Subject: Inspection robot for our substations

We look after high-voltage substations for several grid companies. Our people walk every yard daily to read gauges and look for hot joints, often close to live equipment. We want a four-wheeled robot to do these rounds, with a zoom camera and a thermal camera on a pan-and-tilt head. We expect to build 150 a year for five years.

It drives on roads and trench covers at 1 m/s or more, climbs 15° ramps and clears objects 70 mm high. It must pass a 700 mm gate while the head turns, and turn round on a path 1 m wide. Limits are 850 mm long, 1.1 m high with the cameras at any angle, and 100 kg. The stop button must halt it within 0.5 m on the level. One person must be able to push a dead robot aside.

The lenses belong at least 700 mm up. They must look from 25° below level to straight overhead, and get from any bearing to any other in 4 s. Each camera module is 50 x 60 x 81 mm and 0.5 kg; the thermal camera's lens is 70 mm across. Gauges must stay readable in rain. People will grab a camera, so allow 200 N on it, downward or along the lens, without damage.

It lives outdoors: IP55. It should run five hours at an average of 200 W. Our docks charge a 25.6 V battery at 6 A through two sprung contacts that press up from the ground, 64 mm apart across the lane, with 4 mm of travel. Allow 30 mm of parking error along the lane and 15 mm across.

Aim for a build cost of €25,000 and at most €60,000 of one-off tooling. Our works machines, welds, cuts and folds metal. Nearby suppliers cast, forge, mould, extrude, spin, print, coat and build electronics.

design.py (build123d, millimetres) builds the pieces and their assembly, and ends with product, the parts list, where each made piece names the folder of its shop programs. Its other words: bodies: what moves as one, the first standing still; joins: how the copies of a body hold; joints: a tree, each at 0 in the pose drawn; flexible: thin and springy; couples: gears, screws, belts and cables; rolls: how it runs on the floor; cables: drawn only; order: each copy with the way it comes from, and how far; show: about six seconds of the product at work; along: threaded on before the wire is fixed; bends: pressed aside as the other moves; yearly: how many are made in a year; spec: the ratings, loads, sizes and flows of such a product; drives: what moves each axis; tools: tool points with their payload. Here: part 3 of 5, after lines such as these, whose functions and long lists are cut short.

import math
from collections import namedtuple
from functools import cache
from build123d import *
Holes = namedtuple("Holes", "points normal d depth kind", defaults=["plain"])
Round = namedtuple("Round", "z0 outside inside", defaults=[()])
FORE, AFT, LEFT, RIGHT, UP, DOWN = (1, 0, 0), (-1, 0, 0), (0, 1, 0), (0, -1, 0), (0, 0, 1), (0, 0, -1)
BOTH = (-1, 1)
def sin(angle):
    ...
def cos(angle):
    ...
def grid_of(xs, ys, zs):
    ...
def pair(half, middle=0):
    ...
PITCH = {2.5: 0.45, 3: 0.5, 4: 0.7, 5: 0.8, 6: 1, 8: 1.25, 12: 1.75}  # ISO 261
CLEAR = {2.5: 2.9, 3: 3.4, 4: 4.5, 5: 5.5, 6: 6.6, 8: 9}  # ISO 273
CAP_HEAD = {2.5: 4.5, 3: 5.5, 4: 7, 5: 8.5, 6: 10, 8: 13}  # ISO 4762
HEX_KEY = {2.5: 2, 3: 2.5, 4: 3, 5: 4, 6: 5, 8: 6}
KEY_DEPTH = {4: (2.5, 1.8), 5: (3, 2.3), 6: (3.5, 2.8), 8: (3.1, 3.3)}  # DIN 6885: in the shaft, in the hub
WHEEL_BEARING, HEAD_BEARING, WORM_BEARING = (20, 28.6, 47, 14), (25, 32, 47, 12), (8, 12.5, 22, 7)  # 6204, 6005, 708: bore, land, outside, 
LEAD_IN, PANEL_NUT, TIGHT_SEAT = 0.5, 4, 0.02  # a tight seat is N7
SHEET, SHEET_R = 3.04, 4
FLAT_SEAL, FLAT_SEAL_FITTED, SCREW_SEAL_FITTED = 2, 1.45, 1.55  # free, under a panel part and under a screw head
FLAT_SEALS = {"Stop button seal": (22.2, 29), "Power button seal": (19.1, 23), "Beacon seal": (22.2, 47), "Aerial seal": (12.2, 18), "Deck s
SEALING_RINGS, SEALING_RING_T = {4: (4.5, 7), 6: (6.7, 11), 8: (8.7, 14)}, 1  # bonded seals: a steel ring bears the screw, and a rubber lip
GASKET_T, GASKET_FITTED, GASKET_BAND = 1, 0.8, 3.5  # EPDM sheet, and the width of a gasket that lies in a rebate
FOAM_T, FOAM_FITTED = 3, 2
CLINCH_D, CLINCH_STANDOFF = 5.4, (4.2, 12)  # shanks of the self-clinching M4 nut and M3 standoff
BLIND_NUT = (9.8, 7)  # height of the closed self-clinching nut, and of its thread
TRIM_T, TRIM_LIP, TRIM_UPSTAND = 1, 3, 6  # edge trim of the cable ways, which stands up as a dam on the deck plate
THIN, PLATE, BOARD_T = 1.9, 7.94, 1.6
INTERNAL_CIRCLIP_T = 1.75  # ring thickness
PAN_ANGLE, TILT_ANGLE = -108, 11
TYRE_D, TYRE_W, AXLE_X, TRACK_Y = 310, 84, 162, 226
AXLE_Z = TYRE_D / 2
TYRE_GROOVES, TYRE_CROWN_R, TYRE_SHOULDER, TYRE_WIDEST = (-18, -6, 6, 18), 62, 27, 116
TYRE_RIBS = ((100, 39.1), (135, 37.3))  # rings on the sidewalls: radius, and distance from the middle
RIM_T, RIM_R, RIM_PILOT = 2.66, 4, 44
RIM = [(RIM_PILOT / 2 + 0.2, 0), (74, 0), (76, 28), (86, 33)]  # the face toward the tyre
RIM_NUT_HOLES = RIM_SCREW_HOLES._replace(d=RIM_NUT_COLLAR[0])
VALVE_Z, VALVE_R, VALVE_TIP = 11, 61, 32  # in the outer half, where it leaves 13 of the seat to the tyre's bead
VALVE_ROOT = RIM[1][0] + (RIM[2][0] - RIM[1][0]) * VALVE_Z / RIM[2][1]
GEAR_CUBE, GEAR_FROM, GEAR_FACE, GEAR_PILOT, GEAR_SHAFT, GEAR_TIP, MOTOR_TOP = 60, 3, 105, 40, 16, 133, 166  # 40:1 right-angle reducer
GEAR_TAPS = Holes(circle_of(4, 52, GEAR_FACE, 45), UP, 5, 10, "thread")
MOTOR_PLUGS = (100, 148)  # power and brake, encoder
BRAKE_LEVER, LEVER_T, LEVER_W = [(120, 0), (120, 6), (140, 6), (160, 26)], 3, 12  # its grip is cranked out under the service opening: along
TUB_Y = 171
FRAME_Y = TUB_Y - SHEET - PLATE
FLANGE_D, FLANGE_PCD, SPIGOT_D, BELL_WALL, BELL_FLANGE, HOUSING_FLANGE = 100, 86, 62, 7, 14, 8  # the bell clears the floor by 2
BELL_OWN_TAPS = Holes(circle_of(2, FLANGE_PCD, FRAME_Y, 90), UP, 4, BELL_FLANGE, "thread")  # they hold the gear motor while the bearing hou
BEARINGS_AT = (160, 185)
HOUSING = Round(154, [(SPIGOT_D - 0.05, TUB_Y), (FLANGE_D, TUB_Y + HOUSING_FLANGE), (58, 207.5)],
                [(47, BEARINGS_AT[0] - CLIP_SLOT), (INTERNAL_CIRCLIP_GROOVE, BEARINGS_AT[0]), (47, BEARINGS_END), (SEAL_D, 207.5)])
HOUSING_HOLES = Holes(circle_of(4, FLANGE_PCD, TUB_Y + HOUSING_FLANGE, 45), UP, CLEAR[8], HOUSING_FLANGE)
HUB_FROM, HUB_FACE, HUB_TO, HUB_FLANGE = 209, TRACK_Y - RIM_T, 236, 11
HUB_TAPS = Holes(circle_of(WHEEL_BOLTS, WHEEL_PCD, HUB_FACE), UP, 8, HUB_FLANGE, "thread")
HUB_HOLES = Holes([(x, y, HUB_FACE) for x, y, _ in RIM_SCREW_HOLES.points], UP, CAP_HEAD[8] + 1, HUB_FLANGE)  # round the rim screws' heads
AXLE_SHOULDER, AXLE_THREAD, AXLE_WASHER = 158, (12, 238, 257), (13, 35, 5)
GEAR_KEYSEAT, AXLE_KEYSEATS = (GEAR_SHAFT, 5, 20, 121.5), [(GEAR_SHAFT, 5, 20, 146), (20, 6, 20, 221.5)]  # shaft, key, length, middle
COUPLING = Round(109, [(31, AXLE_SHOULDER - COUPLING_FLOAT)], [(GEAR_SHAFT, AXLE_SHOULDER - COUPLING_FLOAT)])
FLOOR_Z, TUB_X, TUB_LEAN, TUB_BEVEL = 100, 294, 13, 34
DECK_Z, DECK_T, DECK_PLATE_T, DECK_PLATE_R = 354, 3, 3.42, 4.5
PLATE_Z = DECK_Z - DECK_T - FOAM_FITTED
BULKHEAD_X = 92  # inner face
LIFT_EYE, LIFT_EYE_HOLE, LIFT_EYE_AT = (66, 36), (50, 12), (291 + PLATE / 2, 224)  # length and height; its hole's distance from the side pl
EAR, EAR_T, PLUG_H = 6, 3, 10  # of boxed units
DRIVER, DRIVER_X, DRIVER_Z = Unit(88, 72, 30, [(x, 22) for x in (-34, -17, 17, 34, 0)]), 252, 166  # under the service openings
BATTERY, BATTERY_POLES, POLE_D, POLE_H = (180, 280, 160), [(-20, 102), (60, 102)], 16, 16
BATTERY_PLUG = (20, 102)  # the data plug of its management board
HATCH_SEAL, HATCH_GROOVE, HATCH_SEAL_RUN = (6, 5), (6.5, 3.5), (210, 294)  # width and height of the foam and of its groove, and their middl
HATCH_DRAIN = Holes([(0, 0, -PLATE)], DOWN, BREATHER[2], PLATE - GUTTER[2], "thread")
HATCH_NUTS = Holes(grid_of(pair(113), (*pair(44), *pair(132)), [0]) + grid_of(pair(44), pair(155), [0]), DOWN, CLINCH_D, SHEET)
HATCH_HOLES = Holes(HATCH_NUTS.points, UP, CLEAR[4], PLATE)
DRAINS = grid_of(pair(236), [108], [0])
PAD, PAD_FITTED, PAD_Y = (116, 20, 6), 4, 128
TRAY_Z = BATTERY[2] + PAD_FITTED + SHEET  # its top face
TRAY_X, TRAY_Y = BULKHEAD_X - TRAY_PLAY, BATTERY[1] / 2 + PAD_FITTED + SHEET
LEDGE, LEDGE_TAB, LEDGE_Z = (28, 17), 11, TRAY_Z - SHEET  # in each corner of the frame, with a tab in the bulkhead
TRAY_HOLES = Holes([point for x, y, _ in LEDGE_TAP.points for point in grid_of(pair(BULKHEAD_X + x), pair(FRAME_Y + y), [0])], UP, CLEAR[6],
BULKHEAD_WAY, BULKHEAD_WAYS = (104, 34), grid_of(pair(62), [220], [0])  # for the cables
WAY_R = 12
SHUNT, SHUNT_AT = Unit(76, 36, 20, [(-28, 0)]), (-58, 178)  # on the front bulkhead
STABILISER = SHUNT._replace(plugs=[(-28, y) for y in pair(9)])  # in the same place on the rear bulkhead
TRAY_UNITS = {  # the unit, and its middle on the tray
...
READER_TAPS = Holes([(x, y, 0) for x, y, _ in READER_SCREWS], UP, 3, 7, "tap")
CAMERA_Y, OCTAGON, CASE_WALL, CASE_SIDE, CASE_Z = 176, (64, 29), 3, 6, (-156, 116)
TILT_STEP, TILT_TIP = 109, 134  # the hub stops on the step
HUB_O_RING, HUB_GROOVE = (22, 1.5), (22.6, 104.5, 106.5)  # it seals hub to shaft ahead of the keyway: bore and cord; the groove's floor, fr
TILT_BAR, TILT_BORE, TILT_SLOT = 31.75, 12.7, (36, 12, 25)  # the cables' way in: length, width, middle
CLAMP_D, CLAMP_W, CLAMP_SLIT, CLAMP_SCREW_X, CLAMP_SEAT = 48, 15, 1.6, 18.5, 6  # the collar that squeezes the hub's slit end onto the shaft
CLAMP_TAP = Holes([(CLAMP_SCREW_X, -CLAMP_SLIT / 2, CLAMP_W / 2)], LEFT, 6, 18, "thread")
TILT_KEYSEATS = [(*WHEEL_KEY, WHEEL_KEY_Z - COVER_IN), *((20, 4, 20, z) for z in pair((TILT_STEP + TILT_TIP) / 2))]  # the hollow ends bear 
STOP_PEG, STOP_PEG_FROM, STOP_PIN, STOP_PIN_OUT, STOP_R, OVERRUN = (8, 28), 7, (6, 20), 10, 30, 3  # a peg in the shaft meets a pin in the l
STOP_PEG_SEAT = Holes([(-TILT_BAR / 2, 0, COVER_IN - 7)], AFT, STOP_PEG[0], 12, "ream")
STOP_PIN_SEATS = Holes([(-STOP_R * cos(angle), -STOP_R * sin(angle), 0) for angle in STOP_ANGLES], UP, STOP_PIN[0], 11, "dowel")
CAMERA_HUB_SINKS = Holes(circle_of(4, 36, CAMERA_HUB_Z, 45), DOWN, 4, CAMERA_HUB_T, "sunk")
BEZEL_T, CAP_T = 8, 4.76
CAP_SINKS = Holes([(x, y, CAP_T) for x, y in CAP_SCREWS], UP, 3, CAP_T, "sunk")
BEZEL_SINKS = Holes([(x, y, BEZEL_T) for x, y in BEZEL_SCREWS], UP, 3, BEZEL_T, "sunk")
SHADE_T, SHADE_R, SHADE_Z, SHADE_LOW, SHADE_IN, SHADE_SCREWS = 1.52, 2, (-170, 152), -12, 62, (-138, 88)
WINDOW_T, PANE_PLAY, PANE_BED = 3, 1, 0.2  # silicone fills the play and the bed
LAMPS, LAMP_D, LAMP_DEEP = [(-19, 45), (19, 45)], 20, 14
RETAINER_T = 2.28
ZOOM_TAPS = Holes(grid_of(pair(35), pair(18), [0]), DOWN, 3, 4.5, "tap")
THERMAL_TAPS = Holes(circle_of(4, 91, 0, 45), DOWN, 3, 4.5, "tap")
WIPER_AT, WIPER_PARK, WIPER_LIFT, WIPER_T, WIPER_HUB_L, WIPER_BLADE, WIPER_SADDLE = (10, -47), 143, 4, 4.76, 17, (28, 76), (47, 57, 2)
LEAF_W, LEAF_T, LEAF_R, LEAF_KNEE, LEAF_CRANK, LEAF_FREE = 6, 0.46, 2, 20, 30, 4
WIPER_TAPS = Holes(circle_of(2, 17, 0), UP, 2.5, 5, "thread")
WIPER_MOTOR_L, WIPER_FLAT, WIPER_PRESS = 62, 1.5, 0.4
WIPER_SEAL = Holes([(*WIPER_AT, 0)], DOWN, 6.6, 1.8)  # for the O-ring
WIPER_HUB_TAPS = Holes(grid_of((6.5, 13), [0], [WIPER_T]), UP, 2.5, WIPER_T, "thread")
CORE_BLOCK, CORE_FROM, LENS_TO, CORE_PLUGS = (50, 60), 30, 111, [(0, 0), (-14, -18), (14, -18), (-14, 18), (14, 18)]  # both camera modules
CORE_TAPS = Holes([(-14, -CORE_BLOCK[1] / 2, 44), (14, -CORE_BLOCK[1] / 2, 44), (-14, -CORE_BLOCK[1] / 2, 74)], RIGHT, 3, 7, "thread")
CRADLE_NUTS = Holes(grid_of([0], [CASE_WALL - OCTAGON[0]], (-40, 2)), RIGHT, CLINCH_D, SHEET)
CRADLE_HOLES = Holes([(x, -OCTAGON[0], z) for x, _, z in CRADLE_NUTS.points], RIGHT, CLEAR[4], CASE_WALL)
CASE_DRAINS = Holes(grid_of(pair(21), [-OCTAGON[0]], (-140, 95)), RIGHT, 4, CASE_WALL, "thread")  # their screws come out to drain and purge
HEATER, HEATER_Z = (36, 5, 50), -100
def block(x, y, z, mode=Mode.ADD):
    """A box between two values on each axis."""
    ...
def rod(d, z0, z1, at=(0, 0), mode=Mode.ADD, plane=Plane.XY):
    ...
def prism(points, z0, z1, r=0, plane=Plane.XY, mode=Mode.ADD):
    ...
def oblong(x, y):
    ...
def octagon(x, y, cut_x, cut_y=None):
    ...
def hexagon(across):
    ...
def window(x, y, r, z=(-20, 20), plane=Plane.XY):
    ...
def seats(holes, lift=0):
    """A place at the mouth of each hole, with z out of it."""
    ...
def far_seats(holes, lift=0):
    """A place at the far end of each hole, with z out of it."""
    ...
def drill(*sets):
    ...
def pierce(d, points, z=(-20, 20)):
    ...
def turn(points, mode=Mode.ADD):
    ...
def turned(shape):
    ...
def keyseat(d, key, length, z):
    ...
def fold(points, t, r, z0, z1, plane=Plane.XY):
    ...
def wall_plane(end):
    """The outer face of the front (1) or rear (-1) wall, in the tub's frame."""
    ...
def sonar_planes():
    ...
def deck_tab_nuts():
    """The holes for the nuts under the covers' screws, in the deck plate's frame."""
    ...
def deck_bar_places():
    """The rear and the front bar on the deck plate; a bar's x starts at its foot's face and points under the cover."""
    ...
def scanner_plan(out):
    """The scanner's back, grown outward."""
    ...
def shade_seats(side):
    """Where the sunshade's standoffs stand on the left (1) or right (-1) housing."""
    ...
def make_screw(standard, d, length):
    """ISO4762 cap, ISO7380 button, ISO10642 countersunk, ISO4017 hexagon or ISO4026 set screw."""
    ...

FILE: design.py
def make_edge_trim(size, t, high=TRIM_T):
    with BuildPart() as trim:
        for out, z, mode in ((0, (0, t), Mode.ADD), (TRIM_LIP, (-TRIM_T, 0), Mode.ADD), (TRIM_LIP, (t, t + high), Mode.ADD), (-TRIM_T, (-TRIM_T, t + high), Mode.SUBTRACT)):
            prism(oblong(pair(size[0] / 2 + out), pair(size[1] / 2 + out)), *z, WAY_R + out, mode=mode)
    return trim.part


def make_slot_grommet():
    """It lines the tilt shaft's slot down past the edge of the bore, and its flange lies round the shaft."""
    long, wide, middle = TILT_SLOT
    mouth = Plane((TILT_BORE / 2 - TRIM_T, 0, middle), x_dir=UP, z_dir=FORE)
    with BuildPart() as grommet:
        with BuildSketch(mouth):
            SlotOverall(long + TRIM_LIP, wide + TRIM_LIP)
        extrude(amount=TILT_BAR)
        rod(TILT_BAR, *pair(long, middle), mode=Mode.SUBTRACT)
        for wall, mode in ((0, Mode.ADD), (TRIM_T, Mode.SUBTRACT)):
            with BuildSketch(mouth):
                SlotOverall(long - 2 * wall, wide - 2 * wall)
            extrude(amount=TILT_BAR, mode=mode)
        rod(TILT_BAR + 2 * TRIM_T, *pair(long, middle), mode=Mode.INTERSECT)
    return grommet.part


def make_pole_boot():
    with BuildPart() as boot:
        rod(22, 0, POLE_H + 3)
        fillet(boot.edges().group_by(Axis.Z)[-1], 3)
        rod(POLE_D - 0.6, 0, POLE_H, mode=Mode.SUBTRACT)
        rod(7, 0, POLE_H + 3, mode=Mode.SUBTRACT)
    return boot.part


@cache
def make_clinch_nut():
    with BuildPart() as nut:
        rod(7.9, 0, 2)
        rod(CLINCH_D, -0.9, 0)
        pierce(4, [(0, 0)])
    return nut.part


def make_hatch_nut():
    with BuildPart() as nut:
        add(make_clinch_nut())
        rod(CLINCH_D, 0, BLIND_NUT[0])
        rod(4, 0, BLIND_NUT[1], mode=Mode.SUBTRACT)
    return nut.part


def pulley_radius(teeth):
    return teeth * BELT_PITCH / (2 * math.pi) - 0.254


def make_pulley(teeth, flange, hub):
    with BuildPart() as pulley:
        with BuildSketch(Plane.XY.offset(8)):
            Circle(pulley_radius(teeth))
            with PolarLocations(pulley_radius(teeth), teeth):
                Rectangle(1.5, 1.2, mode=Mode.SUBTRACT)
        extrude(amount=7)
        rod(hub, 0, 7)
        rod(flange, 7, 8)
        rod(flange, 15, 16)
        pierce(8, [(0, 0)])
        drill(Holes([(hub / 2, 0, PULLEY_SCREW_Z)], FORE, 3, hub / 2))
    return pulley.part


def make_belt():
    """Round the motor's pulley at the origin and the worm's on +x."""
    with BuildPart() as belt:
        with BuildSketch():
            for extra, mode in ((0.63, Mode.ADD), (0, Mode.SUBTRACT)):
                small, large = (pulley_radius(teeth) + extra for teeth in PULLEYS)
                lean = math.degrees(math.asin((large - small) / BELT_SPAN))
                with BuildLine():
                    first = CenterArc((0, 0), small, 90 + lean, 180 - 2 * lean)
                    second = CenterArc((BELT_SPAN, 0), large, -90 - lean, 180 + 2 * lean)
                    Line(first @ 1, second @ 0)
                    Line(second @ 1, first @ 0)
                make_face(mode=mode)
        extrude(amount=BELT_W / 2, both=True)
    return belt.part


# ================================================================ bought units
def make_tyre():
    top = TYRE_D / 2
    shoulder = top - TYRE_CROWN_R + math.sqrt(TYRE_CROWN_R**2 - TYRE_SHOULDER**2)
    with BuildPart() as tyre:
        with BuildSketch(Plane.XZ):
            with BuildLine():
                for s in BOTH:
                    bead = [(r, s * z) for r, z in RIM[1:]]
                    FilletPolyline(*bead, radius=RIM_R)
                    ThreePointArc(bead[-1], (TYRE_WIDEST, s * TYRE_W / 2), (shoulder - 9, s * (TYRE_SHOULDER + 8.5)))
                    RadiusArc((shoulder - 9, s * (TYRE_SHOULDER + 8.5)), (shoulder, s * TYRE_SHOULDER), s * 19)
                ThreePointArc((shoulder, -TYRE_SHOULDER), (top, 0), (shoulder, TYRE_SHOULDER))
            make_face()
            with Locations(*[(top - z * z / (2 * TYRE_CROWN_R), z) for z in TYRE_GROOVES]):
                Rectangle(6, 2.5, mode=Mode.SUBTRACT)
            with Locations(*[(r, s * z) for r, z in TYRE_RIBS for s in BOTH]):
                Circle(1.5)
        revolve(axis=Axis.Z)
    return tyre.part


def make_tyre_valve():
    with BuildPart() as valve:
        with BuildLine() as stem:
            FilletPolyline((VALVE_ROOT, 0, VALVE_Z), (VALVE_R, 0, VALVE_Z), (VALVE_R, 0, VALVE_TIP - 9), radius=5)
        with BuildSketch(Plane((VALVE_ROOT, 0, VALVE_Z), z_dir=AFT)):
            Circle(3.5)
        sweep(path=stem.line)
        rod(8.6, VALVE_TIP - 10, VALVE_TIP, (VALVE_R, 0))  # cap
    return valve.part


def plug(plane):
    """A keyed plug in its socket; the lead leaves its top."""
    prism(oblong(pair(7), pair(6)), 0, 3, plane=plane)
    prism([(-5.5, -4.5), (5.5, -4.5), (5.5, 2.5), (3.5, 4.5), (-5.5, 4.5)], 3, PLUG_H, plane=plane)


def ear_seats(unit):
    return [Pos(x, 0, EAR_T) for x in pair(unit.long / 2 + EAR)]


def make_unit(unit, fins=0):
    with BuildPart() as box:
        prism(oblong(pair(unit.long / 2), pair(unit.wide / 2)), EAR_T / 2, unit.high, 3)
        prism(oblong(pair(unit.long / 2 + 2 * EAR), pair(min(unit.wide / 2 - 4, 20))), 0, EAR_T, 2)
        pierce(CLEAR[3], [tuple(seat.position) for seat in ear_seats(unit)])
        if fins:
            with Locations((0, -math.copysign(unit.wide / 6, unit.plugs[0][1]), unit.high)), GridLocations(unit.long / (fins + 1), 0, fins, 1):
                Box(4, unit.wide * 2 / 3, 16, mode=Mode.SUBTRACT)
        for x, y in unit.plugs:
            plug(Plane((x, y, unit.high)))
    return box.part


def motor_plugs():
    return [Plane((x, 0, GEAR_FROM + GEAR_CUBE)) for x in MOTOR_PLUGS]


def make_wheel_reducer():
    with BuildPart() as reducer:
        prism(oblong(pair(GEAR_CUBE / 2), pair(GEAR_CUBE / 2)), GEAR_FROM, GEAR_FROM + GEAR_CUBE, 3)
        turned(Round(GEAR_FROM + GEAR_CUBE - 1, [(GEAR_CUBE - 1, GEAR_FACE), (GEAR_PILOT - 0.03, GEAR_FACE + 3)]))
        rod(20.2, GEAR_FACE - 15, GEAR_TIP, mode=Mode.SUBTRACT)
        drill(GEAR_TAPS)
    return reducer.part


def make_wheel_motor():
    along = Plane((0, 0, GEAR_FROM + GEAR_CUBE / 2), x_dir=LEFT, z_dir=FORE)
    half = GEAR_CUBE / 2
    with BuildPart() as motor:
        for start, end, cut in ((half, 48, 3), (48, 108, 9), (108, 136, 6), (136, MOTOR_TOP, 12)):  # flange, stator, brake, encoder
            prism(octagon(half, half, cut), start, end, plane=along)
        fold([(x, half + out) for x, out in BRAKE_LEVER], LEVER_T, LEVER_T, *pair(LEVER_W / 2, GEAR_FROM + half))
        for plane in motor_plugs():
            plug(plane)
    return motor.part


def make_opposite_wheel_motor():
    """The same motor, ordered with its brake's release lever on the other side."""
    with BuildPart() as motor:
        mirror(make_wheel_motor(), about=Plane.XZ)
    return motor.part


def make_reducer_shaft():
    with BuildPart() as shaft:
        turned(Round(GEAR_FACE - 15, [(20, COUPLING.z0), (GEAR_SHAFT - 0.02, GEAR_TIP)]))
        keyseat(*GEAR_KEYSEAT)
    return shaft.part


def make_battery():
    with BuildPart() as battery:
        prism(oblong(pair(BATTERY[0] / 2), pair(BATTERY[1] / 2)), 0, BATTERY[2], 8)
        for point in BATTERY_POLES:
            rod(POLE_D, BATTERY[2], BATTERY[2] + POLE_H, point)
        plug(Plane((*BATTERY_PLUG, BATTERY[2])))
    return battery.part


def make_loudspeaker():
    wide, high, deep = SPEAKER
    with BuildPart() as box:
        prism(oblong(pair(wide / 2), pair(high / 2)), 0, deep, SPEAKER_R)
        fillet(box.edges().group_by(Axis.Z)[-1], 6)
        with Locations((0, -14, deep)), HexLocations(3.6, 9, 8):
            Cylinder(1.8, 6, mode=Mode.SUBTRACT)
        rod(12, -PLUG_H, 0)
        drill(SPEAKER_TAPS)
    return box.part


def make_panel_part(collar, high, thread, deep, recess=None):
    """A collar in front of a panel, on a threaded barrel that passes through it."""
    with BuildPart() as body:
        rod(collar, 0, high)
        fillet(body.edges().group_by(Axis.Z)[-1], min(high / 2, 1.2))
        rod(thread, -deep, 0)
        if recess:
            rod(recess[0], high - recess[1], high, mode=Mode.SUBTRACT)
    return body.part


def make_stop_head():
    with BuildPart() as head:
        rod(40, 18, 32)
        fillet(head.edges().group_by(Axis.Z)[-1], 8)
        rod(18, 5, 18)
    return head.part


def make_stop_contacts():
    with BuildPart() as contacts:
        prism(oblong(pair(14.5), pair(14.5)), -19, -13, 2)
        for s in BOTH:
            block((s * 0.15, s * 10), pair(19), (-STOP_DEEP, -19))
    return contacts.part


def make_beacon_dome():
    with BuildPart() as dome:
        rod(45, BEACON_BASE, 34)
        fillet(dome.edges().group_by(Axis.Z)[-1], 19)
    return dome.part


def make_aerial():
    with BuildPart() as aerial:
        turned(Round(-AERIAL_STEM, [(12, 0), (19, 5), (15, 12), (19, 26), (7, 72), (3, 108), (6, 124), (3, 180), (6, 196), (3, 232), (5, 243)]))
    return aerial.part


def make_aerial_boot():
    with BuildPart() as boot:
        turn([(3.5, 26), (9.5, 26), (9.5, 32), (5.5, 54), (3.5, 54)])
    return boot.part


def lidar_slab(z0, z1, inset=0):
    with BuildSketch(Plane.XY.offset(z0)) as plan:
        with Locations((LIDAR_AXIS, 0)):
            Circle(LIDAR_W / 2 - inset)
            Rectangle(LIDAR_W, LIDAR_W - 2 * inset, align=(Align.MAX, Align.CENTER))
        with Locations((LIDAR_SPLIT, 0)):
            Rectangle(2 * LIDAR_W, 2 * LIDAR_W, align=(Align.MAX, Align.CENTER), mode=Mode.SUBTRACT)
    extrude(plan.sketch, amount=z1 - z0)


def make_scanner_back():
    with BuildPart() as back:
        prism(scanner_plan(0), LIDAR_BACK, LIDAR_SPLIT, 3, Plane.YZ)
        for point in LIDAR_PLUGS:
            rod(15, point[2], LIDAR_Z, point)
        drill(LIDAR_TAPS, *LIDAR_SIDE_HOLES)
    return back.part


def make_scanner_front():
    with BuildPart() as front:
        lidar_slab(LIDAR_Z, LIDAR_TOP)
        fillet(front.edges().group_by(Axis.Z)[-1], 3)
        window((LIDAR_SPLIT + 11, 2 * LIDAR_W), (LIDAR_WAIST, LIDAR_BROW), 14, pair(LIDAR_W), Plane.XZ)
        block((0, LIDAR_W), pair(LIDAR_W / 2 - 5), (LIDAR_WAIST, LIDAR_BROW), Mode.SUBTRACT)
        display = [(-58, LIDAR_Z - 6), (58, LIDAR_Z - 6), (28, LIDAR_Z + 32), (-28, LIDAR_Z + 32)]
        prism(display, LIDAR_AXIS + 60, 2 * LIDAR_W, 5, Plane.YZ, Mode.SUBTRACT)
        rod(15, LIDAR_AXIS + 60, LIDAR_AXIS + 66, (20, LIDAR_Z + 18), plane=Plane.YZ)
        window((-28, 8), (LIDAR_Z + 10, LIDAR_Z + 25), 2, (LIDAR_AXIS + 59, 2 * LIDAR_W), Plane.YZ)  # status lamps
    return front.part


def make_scanner_hood():
    with BuildPart() as hood:
        lidar_slab(LIDAR_WAIST, LIDAR_WAIST + LIDAR_BAND, 5)
        lidar_slab(LIDAR_BROW - LIDAR_BAND, LIDAR_BROW, 5)
        block((LIDAR_SPLIT, LIDAR_SPLIT + 10), pair(LIDAR_W / 2 - 5), (LIDAR_WAIST, LIDAR_BROW))
        with Locations((LIDAR_AXIS, 0, (LIDAR_WAIST + LIDAR_BROW) / 2)):
            Cone(68, 56, LIDAR_BROW - LIDAR_WAIST - 2 * LIDAR_BAND)
        block((-LIDAR_W, LIDAR_SPLIT), pair(LIDAR_W), (0, LIDAR_TOP), Mode.SUBTRACT)
        for angle in pair(LIDAR_SCREW_ANGLE):  # screw heads in their recesses
            face = Plane((LIDAR_AXIS, 0, LIDAR_WAIST + LIDAR_BAND / 2), z_dir=(cos(angle), sin(angle), 0)).offset(LIDAR_W / 2 - 5)
            rod(CAP_HEAD[3] + 2, -3, 1, mode=Mode.SUBTRACT, plane=face)
            rod(CAP_HEAD[3], -3, -0.5, plane=face)
            prism(hexagon(HEX_KEY[3]), -2, 0, plane=face, mode=Mode.SUBTRACT)
    return hood.part


def make_microphone():
    low, neck, brow, top = MIC_Z
    with BuildPart() as mic:
        prism(oblong(pair(21), (0, 32)), -brow, -neck, 9, Plane.XZ)
        for y in ((low, neck), (brow, top)):
            prism(oblong(pair(28), (0, 38)), -y[1], -y[0], 9, Plane.XZ)
            prism(oblong(pair(51), y), 0, MIC_EAR, 4)
        for y in (neck + MIC_COLLAR, brow):
            prism(oblong(pair(23.5), (0, 34.5)), -y, MIC_COLLAR - y, 9, Plane.XZ)
        rod(12, -PLUG_H, 0, (0, MIC_HOLE_Z))
        pierce(CLEAR[4], MIC_NUTS.points)
    return mic.part


def make_slip_ring():
    with BuildPart() as stator:
        rod(SLIP_RING[0], -SLIP_RING[1], 0)
        rod(SLIP_FLANGE[0], -SLIP_FLANGE[1], 0)
        rod(SLIP_ROTOR[0] + 0.2, -SLIP_ROTOR[1], 0, mode=Mode.SUBTRACT)
        pierce(CLEAR[3], SLIP_RING_TAPS.points)
    return stator.part


def make_slip_ring_rotor():
    with BuildPart() as rotor:
        rod(SLIP_ROTOR[0], *pair(SLIP_ROTOR[1]))
        chamfer(rotor.edges().group_by(Axis.Z)[-1], 2 * LEAD_IN)
    return rotor.part


def servo_plug():
    return Plane((-SERVO / 2, 0, 24 - SERVO_L), x_dir=LEFT, z_dir=AFT)


def make_head_motor():
    with BuildPart() as motor:
        for start, end, cut in ((-9, 0, 1.5), (-48, -9, 6), (-SERVO_L, -48, 4)):  # flange, stator, encoder
            prism(octagon(SERVO / 2, SERVO / 2, cut), start, end)
        rod(SERVO_PILOT, 0, 2.5)
        rod(8.2, -20, 3, mode=Mode.SUBTRACT)
        plug(servo_plug())
        drill(SERVO_TAPS)
    return motor.part


def make_head_motor_shaft():
    with BuildPart() as shaft:
        turned(Round(-20, [(7.99, 25)]))
        block((WORM_FLAT[0], 5), pair(5), (8, 25), Mode.SUBTRACT)
    return shaft.part


def reader_plug():
    return Plane((-42, READER_HALF, (RING_Z + READER_TOP) / 2), x_dir=FORE, z_dir=LEFT)


def make_encoder_reader():
    with BuildPart() as reader:
        prism(oblong((-52, -RING_D / 2 - 0.5), pair(READER_HALF)), RING_Z, READER_TOP, 1.5)
        for point in READER_SCREWS:
            rod(7, point[2], RING_Z, point)
        pierce(CLEAR[3], READER_SCREWS, (0, READER_TOP))
        plug(reader_plug())
    return reader.part


def axis_driver_plugs():
    """Tilt motor and pan motor below, the supply on its face, wiper and bus on its left end."""
    deep, wide, high = AXIS_DRIVER
    x = HOOD_IN - deep / 2 - 0.5
    motors = [Plane((x, y, AXIS_DRIVER_Z - high / 2), x_dir=LEFT, z_dir=DOWN) for y in (-26, -11)]
    signals = [Plane((x, wide / 2, z), x_dir=UP, z_dir=LEFT) for z in pair(-9, AXIS_DRIVER_Z)]
    return [*motors, Plane((HOOD_IN - deep, 4, AXIS_DRIVER_Z), x_dir=UP, z_dir=AFT), *signals]


def make_axis_driver():
    deep, wide, high = AXIS_DRIVER
    with BuildPart() as driver:
        block((HOOD_IN - deep, HOOD_IN), pair(wide / 2), pair(high / 2, AXIS_DRIVER_Z))
        for plane in axis_driver_plugs():
            plug(plane)
        drill(AXIS_DRIVER_TAPS)
    return driver.part


def make_wiper_fuse():
    """It plugs onto the driver; the wiper's lead leaves its side, and the fuse comes out under the cap at its end."""
    (wide, long, high), (x, y) = FUSE_HOLDER, FUSE_HOLDER_AT
    with BuildPart() as holder:
        prism(oblong(pair(wide / 2, x), pair(long / 2, y)), 0, high, 2)
        rod(high - 2, 0, long / 2 - y + 3, (x, high / 2), plane=Plane.XZ)
        prism(oblong(pair(7), pair(6)), -5, 2, 2)
        prism(oblong(pair(5.5), pair(4.5)), -5, 0, mode=Mode.SUBTRACT)
    return holder.part


def make_camera_module(body_to, lens):
    with BuildPart() as module:
        prism(oblong(pair(CORE_BLOCK[0] / 2), pair(CORE_BLOCK[1] / 2)), CORE_FROM, body_to, 3)
        rod(lens, body_to, LENS_TO)
        rod(lens - 8, LENS_TO - 2, LENS_TO, mode=Mode.SUBTRACT)
        for x, y in CORE_PLUGS:
            plug(Plane((x, y, CORE_FROM), x_dir=FORE, z_dir=DOWN))
        drill(CORE_TAPS)
    return module.part


def make_heater():
    with BuildPart() as heater:
        block(pair(HEATER[0] / 2), (0, HEATER[1]), pair(HEATER[2] / 2))
    return heater.part


def make_lamp():
    with BuildPart() as lamp:
        rod(LAMP_D - 0.1, 0, BEZEL_T - 1)
        rod(LAMP_D + 2, -LAMP_DEEP, 0)
        turn([(3, BEZEL_T - 1), (8.5, BEZEL_T - 1), (4, BEZEL_T - 4)], Mode.SUBTRACT)
    return lamp.part


def make_wiper_motor():
    with BuildPart() as motor:
        turned(Round(-WIPER_MOTOR_L, [(20, -54), (21.6, -22), (22, 0), (10, 2)]))
        rod(4.2, -4, 2, mode=Mode.SUBTRACT)
        drill(WIPER_TAPS)
    return motor.part


def make_wiper_shaft():
    tip = RETAINER_T + BEZEL_T + WIPER_LIFT + WIPER_T
    with BuildPart() as shaft:
        turned(Round(-4, [(3.98, tip)]))
        block((-3, -WIPER_FLAT), pair(3), (tip - 7, tip), Mode.SUBTRACT)
    return shaft.part


def make_wiper_blade():
    with BuildPart() as blade:
        half = [(2.4, 0), (2.4, -1), (0.4, -1.3), (0.3, -WIPER_LIFT - WIPER_PRESS)]  # the lip lies over on the glass
        prism(half + [(-y, z) for y, z in half[::-1]], *WIPER_BLADE, plane=Plane.YZ)
        block(WIPER_SADDLE[:2], pair(half[0][0]), (0, WIPER_SADDLE[2]))
    return blade.part


def make_o_ring(bore, cord):
    with BuildPart() as ring:
        Torus((bore + cord) / 2, cord / 2)
    return ring.part


# ================================================================ frames
def frame(origin, x_dir, z_dir):
    return Plane(origin, x_dir=x_dir, z_dir=z_dir).location


def rise(z):
    return Pos(0, 0, z)


def heading(place, way=UP):
    return tuple(round(v, 6) for v in (place * Pos(way)).position - place.position)


def spot(place, point=(0, 0, 0)):
    return tuple(round(v, 4) for v in (place * Pos(point)).position)


FLIP = Rot(180, 0, 0)
TUB, DECK = rise(FLOOR_Z), rise(DECK_Z)
FRONT_WALL, REAR_WALL = TUB * wall_plane(1).location, TUB * wall_plane(-1).location
SIDE_PLATES = [TUB * Rot(0, 0, a) * frame((0, TUB_Y - SHEET, 0), FORE, RIGHT) for a in (0, 180)]
BULKHEADS = [TUB * Rot(0, 0, a) * frame((BULKHEAD_X + PLATE, 0, 0), RIGHT, AFT) for a in (0, 180)]
LEDGES = [TUB * frame((end * BULKHEAD_X, s * FRAME_Y, LEDGE_Z - PLATE / 2), (end, 0, 0), (0, 0, end * s)) for end in (1, -1) for s in (1, -1)]
LIFT_EYES = [plate * frame((end * LIFT_EYE_AT[0], LIFT_EYE_AT[1], PLATE), UP, AFT) for plate in SIDE_PLATES for end in BOTH]
DECK_BARS = [rise(PLATE_Z) * place for place in deck_bar_places()]
DRIVERS = [plate * Pos(end * s * DRIVER_X, DRIVER_Z, PLATE) * Rot(0, 0, end * s * 90) for end in (1, -1) for s, plate in zip((1, -1), SIDE_PLATES)]
SONARS = [TUB * plane.location for plane in sonar_planes()]
STOP, BUTTON, LOUDSPEAKER = (REAR_WALL * Pos(point) for point in ((*STOP_AT, FLAT_SEAL_FITTED), (*BUTTON_AT, FLAT_SEAL_FITTED), (*SPEAKER_AT, GASKET_FITTED)))
CHARGER, TRAY = TUB * Pos(CHARGE_X, 0, -GASKET_FITTED), TUB * rise(TRAY_Z)
CONTACTS = [CHARGER * Pos(0, y, -CHARGE_BLOCK[2] - GASKET_FITTED - CONTACT[2]) for y in pair(CONTACT_Y)]
POWER = TRAY * Pos(0, POWER_BOARD_Y, CLINCH_STANDOFF[1] - SHEET)
WHEELS = {f"{end} {side}": frame((x, 0, AXLE_Z), UP, out) for end, x in (("front", AXLE_X), ("rear", -AXLE_X)) for side, out in (("left", LEFT), ("right", RIGHT))}
PEDESTAL = Pos(PED_X, 0, PLATE_Z)
FRONT_PANEL, REAR_PANEL = (PEDESTAL * Rot(0, 0, a) * Plane.YZ.offset(PED_HALF).location for a in (0, 180))
SIDE_PANELS = [PEDESTAL * Rot(0, 0, a) * Plane.XZ.offset(PED_Y).location for a in (0, 180)]
GLANDS = [FRONT_WALL * Pos(point) * FLIP for point in GLANDS_AT] + [FRONT_PANEL * Pos(y, LIDAR_HOLE_Z, -SHEET) * FLIP for _, y, _ in LIDAR_PLUGS]
SCANNER, MICROPHONE = PEDESTAL * Pos(PED_HALF, 0), REAR_PANEL * rise(GASKET_FITTED)
UNITS = {name: (unit, TRAY * Pos(point) * Rot(0, 0, 90)) for name, (unit, point) in TRAY_UNITS.items()}
UNITS |= {name: (unit, PEDESTAL * frame((x, SHEET * (side > 0), z), (-side, 0, 0), (0, side, 0))) for name, (unit, side, x, z) in RACK_UNITS.items()}
UNITS["Inertial unit"] = (IMU, PEDESTAL * Pos(IMU_AT))
UNITS["Shunt regulator"] = (SHUNT, BULKHEADS[0] * Pos(SHUNT_AT) * FLIP)
UNITS["Stabiliser"] = (STABILISER, BULKHEADS[1] * Pos(SHUNT_AT) * FLIP)
BASE = Pos(PED_X, 0, PED_TOP)
HEAD = BASE * Rot(0, 0, PAN_ANGLE)
TILT = HEAD * rise(TILT_Z) * Rot(0, -TILT_ANGLE, 0)
RIGHT_COVER, LEFT_COVER = (HEAD * frame((0, s * COVER_IN, TILT_Z), DOWN, (0, -s, 0)) for s in BOTH)
SHAFT_ENDS = [TILT * frame((0, 0, 0), DOWN, (0, s, 0)) for s in BOTH]
CLAMPS = [TILT * frame((0, s * (TILT_TIP - CLAMP_W), 0), (0, 0, -s), (0, s, 0)) for s in BOTH]  # their screws face the rear caps
STAGES = {"pan": HEAD * rise(FLOOR_TOP) * Rot(0, 0, 90), "tilt": RIGHT_COVER}
BLOCKS = [stage * frame((WORM_X, 0, WORM_Z), FORE, RIGHT) for stage in STAGES.values()]
WORM_TURN = {"pan": (PAN_ANGLE + 90) * TEETH, "tilt": TILT_ANGLE * TEETH}
WORMS = {f"{axis} worm": stage * frame((WORM_X, 0, WORM_Z), FORE, LEFT) * Rot(0, 0, WORM_TURN[axis] % 360) for axis, stage in STAGES.items()}
SERVOS = {f"{axis} rotor": stage * frame((WORM_X - SERVO_IN, BLOCK_Y, WORM_Z + SERVO_UP), FORE, LEFT) for axis, stage in STAGES.items()}
CONTROL = LEFT_COVER * Pos(HEAD_BOARD_X, 0, STANDOFF_H)
WIPER_FUSE = HEAD * axis_driver_plugs()[3].location * rise(PLUG_H)
ZOOM, THERMAL = CAMERAS = [TILT * Pos(0, s * CAMERA_Y) * Plane.YZ.location for s in BOTH]
ZOOM_BEZEL, THERMAL_BEZEL = BEZELS = [camera * rise(CASE_Z[1]) for camera in CAMERAS]
CAPS = [camera * rise(CASE_Z[0]) * Rot(0, 180, 0) for camera in CAMERAS]
WIPER_MOTOR, WIPER = ZOOM_BEZEL * Pos(*WIPER_AT, -RETAINER_T), ZOOM_BEZEL * Pos(*WIPER_AT, BEZEL_T + WIPER_LIFT) * Rot(0, 0, WIPER_PARK)
SHADE_POSTS = [camera * seat for s, camera in zip(BOTH, CAMERAS) for holes in shade_seats(s) for seat in seats(holes)]


# ================================================================ where each copy stands, and on which body
def on(body, frames, places=(Pos(),)):
    return [(body, f * place) for f in (frames if isinstance(frames, list) else [frames]) for place in places]


def fixed(frames, places=(Pos(),)):
    return on("chassis", frames, places)


def turning(bodies, places=(Pos(),)):
    return [copy for body, f in bodies.items() for copy in on(body, f, places)]


def all_seats(sets, lift=0):
    return [seat for holes in sets for seat in seats(holes, lift)]


def key_place(d, key, length, z):
    return frame((d / 2 - KEY_DEPTH[key][0], 0, z), UP, FORE)


DRIVES, STAGE_FRAMES, COVERS = list(WHEELS.values()), list(STAGES.values()), [RIGHT_COVER, LEFT_COVER]
MOTORS = ["Wheel motor", "Opposite wheel motor", "Opposite wheel motor", "Wheel motor"]  # so that each brake lever faces its end of the tub
WORM_BEARINGS = [rise(-BLOCK_Y) * FLIP, rise(BLOCK_Y)]
PULLEY_SCREW = frame((WORM_FLAT[0] + 4, 0, PULLEY_Y + PULLEY_SCREW_Z), UP, FORE)
PLACES = {
    "Hull": fixed(TUB),
    "Front wall": fixed(FRONT_WALL),
    "Rear wall": fixed(REAR_WALL),
    "Side plate": fixed(SIDE_PLATES),
    "Bulkhead": fixed(BULKHEADS),
    "Tray ledge": fixed(LEDGES),
    "Lifting eye": fixed(LIFT_EYES),
    "Bulkhead trim": fixed(BULKHEADS, [Pos(point) for point in BULKHEAD_WAYS]),
    "Gland": fixed(GLANDS),
    "Gland nut": fixed(GLANDS, [rise(-SHEET) * FLIP]),
    "Nose": fixed(FRONT_WALL),
    "Nose insert": fixed(FRONT_WALL, [Pos(point) for point in NOSE_SCREWS]),
    "Nose screw": fixed(FRONT_WALL, [Pos(x, y, -SHEET - SEALING_RING_T) * FLIP for x, y, _ in NOSE_SCREWS]),
    "Sonar": fixed(SONARS),
    "Sonar transducer": fixed(SONARS),
    "Sonar nut": fixed(SONARS, [rise(-NOSE_T) * FLIP]),
    "Loudspeaker": fixed(LOUDSPEAKER),
    "Loudspeaker gasket": fixed(LOUDSPEAKER * rise(-GASKET_FITTED)),
    "Loudspeaker screw": fixed(LOUDSPEAKER, seats(SPEAKER_TAPS, GASKET_FITTED + SHEET)),
    "Stop button": fixed(STOP),
    "Stop button head": fixed(STOP),
    "Stop button nut": fixed(STOP * rise(-FLAT_SEAL_FITTED - SHEET) * FLIP),
    "Stop button contacts": fixed(STOP),
    "Power button": fixed(BUTTON),
    "Power button nut": fixed(BUTTON * rise(-FLAT_SEAL_FITTED - SHEET) * FLIP),
    "Charge block": fixed(CHARGER),
    "Charge gasket": fixed(CHARGER),
    "Charge block screw": fixed(CHARGER, seats(CHARGE_TAPS, GASKET_FITTED + SHEET)),
    "Charge contact": fixed(CONTACTS),
    "Contact gasket": fixed(CONTACTS, [rise(CONTACT[2])]),
    "Contact screw": fixed(CONTACTS, seats(CONTACT_HOLES)),

    "Contact nut": fixed(CHARGER, seats(CHARGE_HOLES) + seats(CHARGE_HOLES, CONTACT_NUT)),
    **{name: fixed([drive for drive, motor in zip(DRIVES, MOTORS) if motor == name]) for name in MOTORS},
    "Wheel reducer": fixed(DRIVES),
    "Reducer shaft": turning(WHEELS),
    "Reducer key": turning(WHEELS, [key_place(*GEAR_KEYSEAT)]),
    "Coupling": turning(WHEELS),
    "Coupling set screw": turning(WHEELS, [frame((0, GEAR_SHAFT / 2 + 8, GEAR_KEYSEAT[3]), UP, LEFT)]),
    "Reducer bell": fixed(DRIVES),
    "Reducer screw": fixed(DRIVES, seats(GEAR_TAPS, BELL_WALL)),
    "Bell screw": fixed(DRIVES, seats(BELL_OWN_TAPS, TUB_Y - FRAME_Y)),
    "Bearing housing": fixed(DRIVES),
    "Housing screw": fixed(DRIVES, seats(HOUSING_HOLES, SEALING_RING_T)),
    "Axle": turning(WHEELS),
    "Axle bearing inner ring": turning(WHEELS, [rise(z) for z in BEARINGS_AT]),
    "Axle bearing outer ring": fixed(DRIVES, [rise(z) for z in BEARINGS_AT]),
    "Housing circlip": fixed(DRIVES, [rise(BEARINGS_AT[0] - INTERNAL_CIRCLIP_T)]),
    "Axle seal": fixed(DRIVES, [rise(HOUSING.inside[-1][1]) * FLIP]),
    "Seal sleeve": turning(WHEELS),
    "Axle key": turning(WHEELS, [key_place(*AXLE_KEYSEATS[0])]),
    "Hub key": turning(WHEELS, [key_place(*AXLE_KEYSEATS[1])]),
    "Wheel hub": turning(WHEELS),
    "Axle washer": turning(WHEELS, [rise(HUB_TO)]),
    "Axle nut": turning(WHEELS, [rise(HUB_TO + AXLE_WASHER[2])]),
    "Inner rim": turning(WHEELS, [rise(TRACK_Y) * FLIP]),
    "Outer rim": turning(WHEELS, [rise(TRACK_Y)]),
    "Rim nut": turning(WHEELS, seats(RIM_NUT_HOLES, TRACK_Y)),
    "Rim screw": turning(WHEELS, [seat * FLIP for seat in seats(HUB_HOLES)]),
    "Tyre valve": turning(WHEELS, [rise(TRACK_Y) * Rot(0, 0, -90)]),
    "Tyre": turning(WHEELS, [rise(TRACK_Y)]),
    "Wheel bolt": turning(WHEELS, seats(HUB_TAPS, 2 * RIM_T)),
    "Wheel driver": fixed(DRIVERS),
    "Driver screw": fixed(DRIVERS, ear_seats(DRIVER)),
    "Battery": fixed(TUB),
    "Battery hatch": fixed(TUB),
    "Hatch gasket": fixed(TUB * rise(-HATCH_GROOVE[1])),
    "Hatch drain": fixed(TUB, seats(HATCH_DRAIN)),
    "Hatch nut": fixed(TUB, far_seats(HATCH_NUTS)),
    "Hatch screw": fixed(TUB, far_seats(HATCH_HOLES)),
    "Drain": fixed(TUB, [Pos(point) * FLIP for point in DRAINS]),
    "Drain nut": fixed(TUB, [Pos(point) * rise(SHEET) for point in DRAINS]),
    "Battery pad": fixed(TRAY, [Pos(0, y, -SHEET) * FLIP for y in pair(PAD_Y)] + [frame((0, s * (TRAY_Y - SHEET), -PAD[1]), FORE, (0, -s, 0)) for s in BOTH]),
    "Pole boot": fixed(TUB, [Pos(x, y, BATTERY[2]) for x, y in BATTERY_POLES]),
    "Power tray": fixed(TRAY),
    "Tray screw": fixed(TRAY, seats(TRAY_HOLES)),
    **{name: fixed(place) for name, (_, place) in UNITS.items()},
    "Unit screw": [copy for unit, place in UNITS.values() for copy in fixed(place, ear_seats(unit))],
    "Power board": fixed(POWER),
    "Tray standoff": fixed(TRAY, seats(TRAY_STANDOFFS, -SHEET)),
    "Board standoff": on("head", LEFT_COVER, seats(HEAD_BOARD_TAPS)),
    "Board screw": fixed(POWER, [Pos(x, y, BOARD_T) for x, y in POWER_BOARD_HOLES]) + on("head", LEFT_COVER, seats(HEAD_BOARD_TAPS, STANDOFF_H + BOARD_T)),
    "Deck plate": fixed(rise(PLATE_Z)),
    "Tub seal": fixed(TUB),
    **{name: fixed(rise(PLATE_Z), [Pos(point) for point in points]) for name, (_, points) in DECK_WAYS.items()},
    "Front deck seal": fixed(rise(PLATE_Z)),
    "Rear deck seal": fixed(rise(PLATE_Z)),
    "Deck bar": fixed(DECK_BARS),
    "Deck bar screw": fixed(DECK_BARS, seats(BAR_TAPS, DECK_PLATE_T)),
    "Deck plate screw": fixed(rise(PLATE_Z), seats(DECK_PLATE_SINKS)),
    "Front deck": fixed(DECK),
    "Middle deck": fixed(DECK),
    "Rear deck": fixed(DECK),
    "Deck screw": fixed(rise(PLATE_Z), all_seats(deck_tab_nuts(), DECK_T + SCREW_SEAL_FITTED)),
    "Beacon": fixed(DECK, seats(BEACON_HOLE, FLAT_SEAL_FITTED)),
    "Beacon dome": fixed(DECK, seats(BEACON_HOLE, FLAT_SEAL_FITTED)),
    "Beacon nut": fixed(DECK, far_seats(BEACON_HOLE)),
    "Aerial": fixed(DECK, seats(AERIAL_HOLES, FLAT_SEAL_FITTED)),
    "Aerial boot": fixed(DECK, seats(AERIAL_HOLES, FLAT_SEAL_FITTED)),
    "Aerial nut": fixed(DECK, far_seats(AERIAL_HOLES)),
    "Post": fixed(PEDESTAL, [Pos(x, y) * Rot(0, 0, 180 * (x < 0)) for x, y, _ in POSTS]),
    "Rail": fixed(PEDESTAL, [Pos(0, y, z) for z in (RAIL / 2, POST_H - RAIL / 2) for y in pair(POST_Y + (POST - RAIL) / 2)]),
    "Post screw": fixed(PEDESTAL, [Pos(x, y, -DECK_PLATE_T) * FLIP for x, y, _ in POSTS]),
    "Equipment panel": fixed(PEDESTAL),
    "Equipment panel screw": fixed(PEDESTAL, [Pos(x, y, SHEET) for x, y, _ in RACK_SCREWS]),
    "Front panel": fixed(FRONT_PANEL),
    "Rear panel": fixed(REAR_PANEL),
    "Panel screw": fixed([FRONT_PANEL, REAR_PANEL], [Pos(point) for point in grid_of(pair(POST_Y), PANEL_SCREW_Z, [0])]),
    "Side panel": fixed(SIDE_PANELS),
    "Panel seal": fixed(SIDE_PANELS),
    "Panel spacer": fixed(SIDE_PANELS, [Pos(point) * FLIP for point in grid_of(pair(POST_X), KNOB_Z, [-SHEET])]),
    "Thumb screw": fixed(SIDE_PANELS, [Pos(point) for point in grid_of(pair(POST_X), KNOB_Z, [0])]),
    "Top plate": fixed(PEDESTAL * rise(POST_H)),
    "Top screw": fixed(BASE, [Pos(point) for point in POSTS]),
    "Scanner back": fixed(SCANNER),
    "Scanner front": fixed(SCANNER),
    "Scanner hood": fixed(SCANNER),
    "Scanner seal": fixed(FRONT_PANEL),
    "Scanner bracket": fixed(SCANNER),
    "Scanner screw": fixed(SCANNER, seats(LIDAR_TAPS, SHEET)),
    "Bracket screw": fixed(SCANNER, seats(BRACKET_NUTS, SHEET)),
    "Plug cover": fixed(SCANNER),
    "Plug cover screw": fixed(FRONT_PANEL, seats(PLUG_COVER_NUTS, PLUG_COVER_SEAT)),
    "Microphone gasket": fixed(REAR_PANEL),
    "Microphone": fixed(MICROPHONE),
    "Microphone screw": fixed(MICROPHONE, seats(MIC_NUTS, MIC_EAR)),
    "Foot gasket": fixed(BASE),
    "Pan base": fixed(BASE),
    "Rating plate": fixed(BASE * frame((0, NECK / 2, RATING_PLATE_Z), FORE, LEFT)),
    "Rating plate screw": fixed(BASE, seats(RATING_TAPS, RATING_PLATE[2])),
    "Head bolt": fixed(BASE, seats(BASE_HOLES, SEALING_RING_T)),
    "Pan spindle": fixed(BASE),
    "Spindle screw": fixed(BASE, seats(SPINDLE_HOLES)),
    "Slip ring": fixed(BASE),
    "Slip ring rotor": on("head", HEAD),
    "Slip ring screw": fixed(BASE, far_seats(SLIP_RING_TAPS, SLIP_FLANGE[1])),
    "Pan collar": on("head", HEAD),
    "Pan seal": on("head", HEAD * rise(BOSS_Z)),
    "Pan bearing inner ring": fixed(BASE, [rise(z) for z in PAN_BEARINGS]),
    "Pan bearing outer ring": on("head", HEAD, [rise(z) for z in PAN_BEARINGS]),
    "Bearing spacer": fixed(BASE),
    "Outer spacer": on("head", HEAD),
    "Wheel spacer": fixed(BASE),
    "Head floor": on("head", HEAD),
    "Floor screw": on("head", HEAD, seats(FLOOR_SINKS)),
    "Worm wheel": fixed(BASE * rise(FLOOR_TOP)) + on("cameras", SHAFT_ENDS[1] * rise(-COVER_IN)),
    "Worm wheel key": fixed(BASE * key_place(*SPINDLE_KEYSEAT)) + on("cameras", SHAFT_ENDS[1] * key_place(*TILT_KEYSEATS[0])),
    "Worm wheel set screw": fixed(BASE * rise(FLOOR_TOP), seats(WORM_WHEEL_TAP, -WHEEL_SCREW_SUNK)) + on("cameras", SHAFT_ENDS[1] * rise(-COVER_IN), seats(WORM_WHEEL_TAP, -WHEEL_SCREW_SUNK)),
    "Encoder ring": fixed(BASE * rise(FLOOR_TOP + RING_Z)) + on("cameras", SHAFT_ENDS[1] * rise(RING_Z - COVER_IN)),
    "Spindle circlip": fixed(BASE * rise(FLOOR_TOP + RING_Z + RING_W)),
    "Encoder reader": on("head", STAGE_FRAMES),
    "Reader standoff": on("head", STAGE_FRAMES, seats(READER_TAPS)),
    "Reader screw": on("head", STAGES["pan"], seats(READER_TAPS, READER_TOP + THIN)) + on("head", STAGES["tilt"], seats(READER_TAPS, READER_TOP)),
    "Wire tube": on("head", HEAD * Rot(0, 0, -90)),
    "Tube arm": on("head", STAGES["pan"] * rise(READER_TOP)),
    "Worm": turning(WORMS),
    "Worm bearing inner ring": turning(WORMS, WORM_BEARINGS),
    "Worm bearing outer ring": on("head", list(WORMS.values()), WORM_BEARINGS),
    "Worm shim": on("head", BLOCKS, [rise(WORM_SEAT)]),
    "Worm block": on("head", BLOCKS),
    "Worm cap": on("head", BLOCKS, [rise(BLOCK_ENDS[1])]),
    "Worm cap screw": on("head", BLOCKS, seats(WORM_CAP_TAPS, WORM_CAP_T)),
    "Mesh screw": on("head", BLOCKS, seats(MESH_TAP, -MESH_SCREW_SUNK)),
    "Block screw": on("head", STAGE_FRAMES, seats(BLOCK_TAPS, BLOCK_FOOT[1])),
    "Thrust pin": on("head", STAGE_FRAMES, seats(THRUST_SEATS, THRUST_PIN_OUT - THRUST_PIN[1])),
    "Head motor": on("head", list(SERVOS.values())),
    "Head motor shaft": turning(SERVOS),
    "Head motor screw": on("head", list(SERVOS.values()), seats(SERVO_TAPS, BLOCK_T)),
    "Motor pulley": turning(SERVOS, [rise(PULLEY_Y - BLOCK_Y)]),
    "Worm pulley": turning(WORMS, [rise(PULLEY_Y)]),
    "Motor pulley set screw": turning(SERVOS, [rise(-BLOCK_Y) * PULLEY_SCREW]),
    "Worm pulley set screw": turning(WORMS, [PULLEY_SCREW]),
    "Belt": on("head", STAGE_FRAMES, [frame((WORM_X - SERVO_IN, PULLEY_Y + BELT_Z, WORM_Z + SERVO_UP), (SERVO_IN, 0, -SERVO_UP), LEFT)]),
    "Head shell": on("head", HEAD),
    "Shell screw": on("head", HEAD, all_seats(HOOD_SINKS)),
    "Purge screw": on("head", HEAD, seats(PURGE_TAPS, SEALING_RING_T)),
    "Head driver": on("head", HEAD),
    "Name plate": on("head", HEAD * frame((BODY_R, 0, AXIS_DRIVER_Z), LEFT, FORE)),
    "Head driver screw": on("head", HEAD, seats(AXIS_DRIVER_HOLES, NAME_PLATE[2])),
    "Wiper fuse": on("head", WIPER_FUSE),
    "Right cover": on("head", RIGHT_COVER),
    "Vent plug": on("head", RIGHT_COVER, seats(VENT_TAP)),
    "Left cover": on("head", LEFT_COVER),
    "Cover screw": on("head", COVERS, far_seats(COVER_HOLES, SEALING_RING_T)),
    "Cover gasket": on("head", COVERS, [rise(-COVER_LIP - GASKET_FITTED)]),
    "Tilt shim": on("head", COVERS, [rise(-COVER_BORE)]),
    "Tilt seal": on("head", COVERS, [rise(-COVER_T)]),
    "Tilt bearing inner ring": on("cameras", COVERS, [rise(-HEAD_BEARING[3])]),
    "Tilt bearing outer ring": on("head", COVERS, [rise(-HEAD_BEARING[3])]),
    "Head board": on("head", CONTROL),
    "Tilt shaft": on("cameras", SHAFT_ENDS[1]),
    "Slot grommet": on("cameras", SHAFT_ENDS[1]),
    "Camera key": on("cameras", SHAFT_ENDS[1], [key_place(*seat) for seat in TILT_KEYSEATS[1:]]),
    "Camera hub": on("cameras", SHAFT_ENDS),
    "Camera hub screw": on("cameras", SHAFT_ENDS, seats(CAMERA_HUB_SINKS)),
    "Hub O-ring": on("cameras", SHAFT_ENDS, [rise(sum(HUB_GROOVE[1:]) / 2)]),
    "Clamp collar": on("cameras", CLAMPS),
    "Clamp screw": on("cameras", CLAMPS, seats(CLAMP_TAP, CLAMP_SEAT + CLAMP_SLIT / 2)),
    "Stop peg": on("cameras", SHAFT_ENDS[1], seats(STOP_PEG_SEAT, STOP_PEG_FROM - TILT_BAR / 2)),
    "Stop pin": on("head", LEFT_COVER, seats(STOP_PIN_SEATS, STOP_PIN_OUT - STOP_PIN[1])),
    "Right housing": on("cameras", ZOOM),
    "Left housing": on("cameras", THERMAL),
    "Right sunshade": on("cameras", ZOOM),
    "Left sunshade": on("cameras", THERMAL),
    "Sunshade standoff": on("cameras", SHADE_POSTS),
    "Sunshade screw": on("cameras", SHADE_POSTS, [rise(STANDOFF_H + SHADE_T)]),
    "Camera gasket": on("cameras", CAMERAS, [rise(CASE_Z[1] - FOAM_FITTED), rise(CASE_Z[0] + FOAM_FITTED) * Rot(0, 180, 0)]),
    "Rear cap": on("cameras", CAPS),
    "Rear cap screw": on("cameras", CAPS, seats(CAP_SINKS)),
    "Zoom bezel": on("cameras", ZOOM_BEZEL),
    "Thermal bezel": on("cameras", THERMAL_BEZEL),
    "Bezel screw": on("cameras", BEZELS, seats(BEZEL_SINKS)),
    "Glass window": on("cameras", ZOOM_BEZEL * rise(BEZEL_T - WINDOW_T)),
    "Germanium window": on("cameras", THERMAL_BEZEL * rise(PANE_BED / 2)),
    "Wiper plate": on("cameras", ZOOM_BEZEL),
    "Thermal retainer": on("cameras", THERMAL_BEZEL),
    "Retainer screw": on("cameras", ZOOM_BEZEL, seats(ZOOM_TAPS, RETAINER_T)) + on("cameras", THERMAL_BEZEL, seats(THERMAL_TAPS, RETAINER_T)),
    "Camera cradle": on("cameras", CAMERAS),
    "Cradle screw": on("cameras", CAMERAS, seats(CRADLE_HOLES, SEALING_RING_T)),
    "Drain screw": on("cameras", CAMERAS, seats(CASE_DRAINS, SEALING_RING_T)),
    "Zoom camera": on("cameras", ZOOM),
    "Thermal imager": on("cameras", THERMAL),
    "Module screw": on("cameras", CAMERAS, seats(CORE_TAPS, SHEET)),
    "Heater": on("cameras", CAMERAS, [Pos(0, CASE_WALL - OCTAGON[0], HEATER_Z)]),
    "Fill lamp": on("cameras", ZOOM_BEZEL, [Pos(point) for point in LAMPS]),
    "Wiper motor": on("cameras", WIPER_MOTOR),
    "Wiper motor screw": on("cameras", WIPER_MOTOR, seats(WIPER_TAPS, RETAINER_T)),
    "Wiper O-ring": on("cameras", ZOOM_BEZEL * Pos(*WIPER_AT, WIPER_SEAL.depth / 2)),
    "Wiper shaft": on("wiper", WIPER_MOTOR * Rot(0, 0, WIPER_PARK)),
    "Wiper hub": on("wiper", WIPER),
    "Wiper arm": on("wiper", WIPER),
    "Wiper arm screw": on("wiper", WIPER, seats(WIPER_HUB_TAPS, LEAF_T)),
    "Wiper blade": on("wiper", WIPER),
    "Wiper set screw": on("wiper", WIPER * frame((-WIPER_FLAT - 4, 0, WIPER_T / 2), UP, AFT)),
}
PLACES |= {name: [(body, place * FLIP) for body, place in PLACES[name.removesuffix(" seal")]] for name in FLAT_SEALS}
SEALED_SCREWS = {"Nose screw": 6, "Housing screw": 8, "Head bolt": 6, "Purge screw": 4, "Cover screw": 4, "Cradle screw": 4, "Drain screw": 4}
PLACES |= {f"Sealing ring M{d}": [(body, place * rise(-SEALING_RING_T)) for name, size in SEALED_SCREWS.items() if size == d for body, place in PLACES[name]] for d in SEALING_RINGS}
CLINCHED = {"Deck plate": [RACK_NUTS, *deck_tab_nuts()], "Scanner bracket": [BRACKET_NUTS], "Front panel": [PLUG_COVER_NUTS], "Rear panel": [MIC_NUTS], "Camera cradle": [CRADLE_NUTS]}
CLINCH_NUTS = [(f"{name}-{k}", body, place * seat) for name, sets in CLINCHED.items() for k, (body, place) in enumerate(PLACES[name], 1) for holes in sets for seat in far_seats(holes)]
PLACES["Clinch nut"] = [(body, place) for _, body, place in CLINCH_NUTS]
# All screws but the thumb screws, which have a locking patch, go in with medium thread locker, which also seals the threads that pass a wall.
SCREWS = {
    ("ISO4762", 2.5, 5): ["Wiper arm screw"],
    ("ISO4762", 2.5, 6): ["Wiper motor screw"],
    ("ISO4762", 3, 6): ["Retainer screw", "Unit screw"],
    ("ISO4762", 3, 8): ["Module screw", "Slip ring screw", "Driver screw", "Worm cap screw"],
    ("ISO4762", 3, 20): ["Reader screw"],
    ("ISO4762", 4, 10): ["Equipment panel screw"],
    ("ISO4762", 4, 12): ["Loudspeaker screw", "Charge block screw"],
    ("ISO4762", 4, 16): ["Head motor screw", "Cover screw"],
    ("ISO4762", 4, 20): ["Block screw"],
    ("ISO4762", 4, 35): ["Plug cover screw"],
    ("ISO4762", 5, 12): ["Spindle screw"],
    ("ISO4762", 5, 16): ["Reducer screw", "Top screw"],
    ("ISO4762", 6, 12): ["Scanner screw"],
    ("ISO4762", 6, 14): ["Head bolt", "Nose screw"],
    ("ISO4762", 6, 16): ["Post screw", "Clamp screw"],
    ("ISO4762", 8, 12): ["Rim screw"],
    ("ISO4762", 8, 30): ["Housing screw"],
    ("ISO7380", 3, 6): ["Board screw", "Sunshade screw", "Rating plate screw"],
    ("ISO7380", 3, 8): ["Deck bar screw"],
    ("ISO7380", 3, 12): ["Head driver screw"],
    ("ISO7380", 4, 6): ["Purge screw", "Drain screw"],
    ("ISO7380", 4, 8): ["Bracket screw"],
    ("ISO7380", 4, 10): ["Deck screw", "Cradle screw"],
    ("ISO7380", 4, 12): ["Panel screw", "Microphone screw"],
    ("ISO7380", 4, 16): ["Hatch screw"],
    ("ISO7380", 5, 10): ["Tray screw"],
    ("ISO10642", 3, 10): ["Shell screw"],
    ("ISO10642", 3, 12): ["Rear cap screw"],
    ("ISO10642", 3, 16): ["Bezel screw"],
    ("ISO10642", 3, CONTACT_STUD): ["Contact screw"],
    ("ISO10642", 4, 12): ["Deck plate screw"],
    ("ISO10642", 4, 16): ["Camera hub screw"],
    ("ISO10642", 4, 20): ["Bell screw"],
    ("ISO10642", 5, 25): ["Floor screw"],
    ("ISO4017", 8, 16): ["Wheel bolt"],
    ("ISO4026", 2.5, 4): ["Wiper set screw"],
    ("ISO4026", 3, 4): ["Motor pulley set screw", "Worm pulley set screw"],
    ("ISO4026", 3, 6): ["Mesh screw"],
    ("ISO4026", 4, 5): ["Worm wheel set screw"],
    ("ISO4026", 5, 8): ["Coupling set screw"],
}
SCREW_SIZE = {name: size for size, names in SCREWS.items() for name in names}


def copies(name, piece=None):
    piece = piece or make_screw(*SCREW_SIZE[name])
    return [place * piece for _, place in PLACES[name]]


# ================================================================ words of the product's description
def made(material, finish, *names):
    return {name: {"folder": name.lower().replace(" ", "_"), "material": material, "finish": finish} for name in names}


def bought(what, material, finish, grams, *threads):
    return {"bought": what, "material": material, "finish": finish, "grams": grams} | ({"threads": [t for group in threads for t in group]} if threads else {})


def tapped(holes):
    return [{"male": False, "d": holes.d, "pitch": PITCH[holes.d], "from": p, "to": tuple(Vector(p) - Vector(holes.normal) * holes.depth)} for p in holes.points]


def thread(male, d, pitch, z0, z1):
    return [{"male": male, "d": d, "pitch": pitch, "from": (0, 0, z0), "to": (0, 0, z1)}]


def standoff(high):
    return bought(f"male-female hexagon standoff M3 x {high} + {STUD}, 5.5 across flats, stainless", "stainless steel 303", "stainless steel", round(0.2 * high, 1),
                  thread(True, 3, PITCH[3], 0, -STUD), thread(False, 3, PITCH[3], high, high - STUD))


def named(name, share=(0, 1)):
    """A piece's copies; share (k, n) takes those of the k-th of n like sub-assemblies."""
    count = len(PLACES[name]) // share[1]
    return [f"{name}-{share[0] * count + k + 1}" for k in range(count)]


def place_of(copy):
    name, _, number = copy.rpartition("-")
    return PLACES[name][int(number) - 1][1]


def joined(how, first, second):
    """Each copy of the first piece, joined to its own copy of the second."""
    these, those = named(first), named(second)
    return [[copy, those[k * len(those) // len(these)], how] for k, copy in enumerate(these)]


def put(*names, share=(0, 1), way=UP, travel=40):
    """Steps that bring in the copies along their own way; pieces named together are one unit."""
    steps = {}
    for unit in zip(*(named(name, share) for name in names)):
        steps.setdefault(heading(place_of(unit[0]), way), []).extend(unit)
    return [{"put": group, "from": direction, "travel": travel} for direction, group in steps.items()]


def aside(name, steps, way, travel):
    """A sub-assembly that is built on the bench and then brought in."""
    return [{"group": name, "steps": steps}, {"put": ["@" + name], "from": way, "travel": travel}]


def put_sealed(name, share=(0, 1), travel=40):
    """Screws, each after its sealing ring."""
    d = SEALED_SCREWS[name]
    screws = [copy for other, size in SEALED_SCREWS.items() if size == d for copy in named(other)]
    rings = dict(zip(screws, named(f"Sealing ring M{d}")))
    steps = put(name, share=share, travel=travel)
    return [step | {"put": [rings[copy] for copy in step["put"]]} for step in steps] + steps


def put_clinched(name, share=(0, 1), way=UP):
    """A sheet, whose nuts are pressed in on the bench."""
    sheet, = named(name, share)
    nuts = [{"put": [nut], "from": heading(place), "travel": 10} for nut, (owner, _, place) in zip(named("Clinch nut"), CLINCH_NUTS) if owner == sheet]
    return aside(f"{sheet} with nuts", [*put(name, share=share), *nuts], heading(place_of(sheet), way), 40)


def trim_steps(*names):
    return [{"put": named(name), "in_place": "wound"} for name in names]  # pushed on round the edge from the roll


def unit_steps(*names):
    return [step for name in names for step in put(name) + put("Unit screw", share=(list(UNITS).index(name), len(UNITS)), travel=12)]


def gland_steps(*numbers):
    return [step for k in numbers for name in ("Gland", "Gland nut") for step in put(name, share=(k, len(GLANDS)))]


def end_cover_steps(name, end, steps):
    """It is set down, pressed onto its seal and slid under the bar's lip."""
    return [{"group": name, "steps": steps}, {"put": ["@" + name], "path": [(end * DECK_LAP, 0, 0), (0, 0, 60)]}]
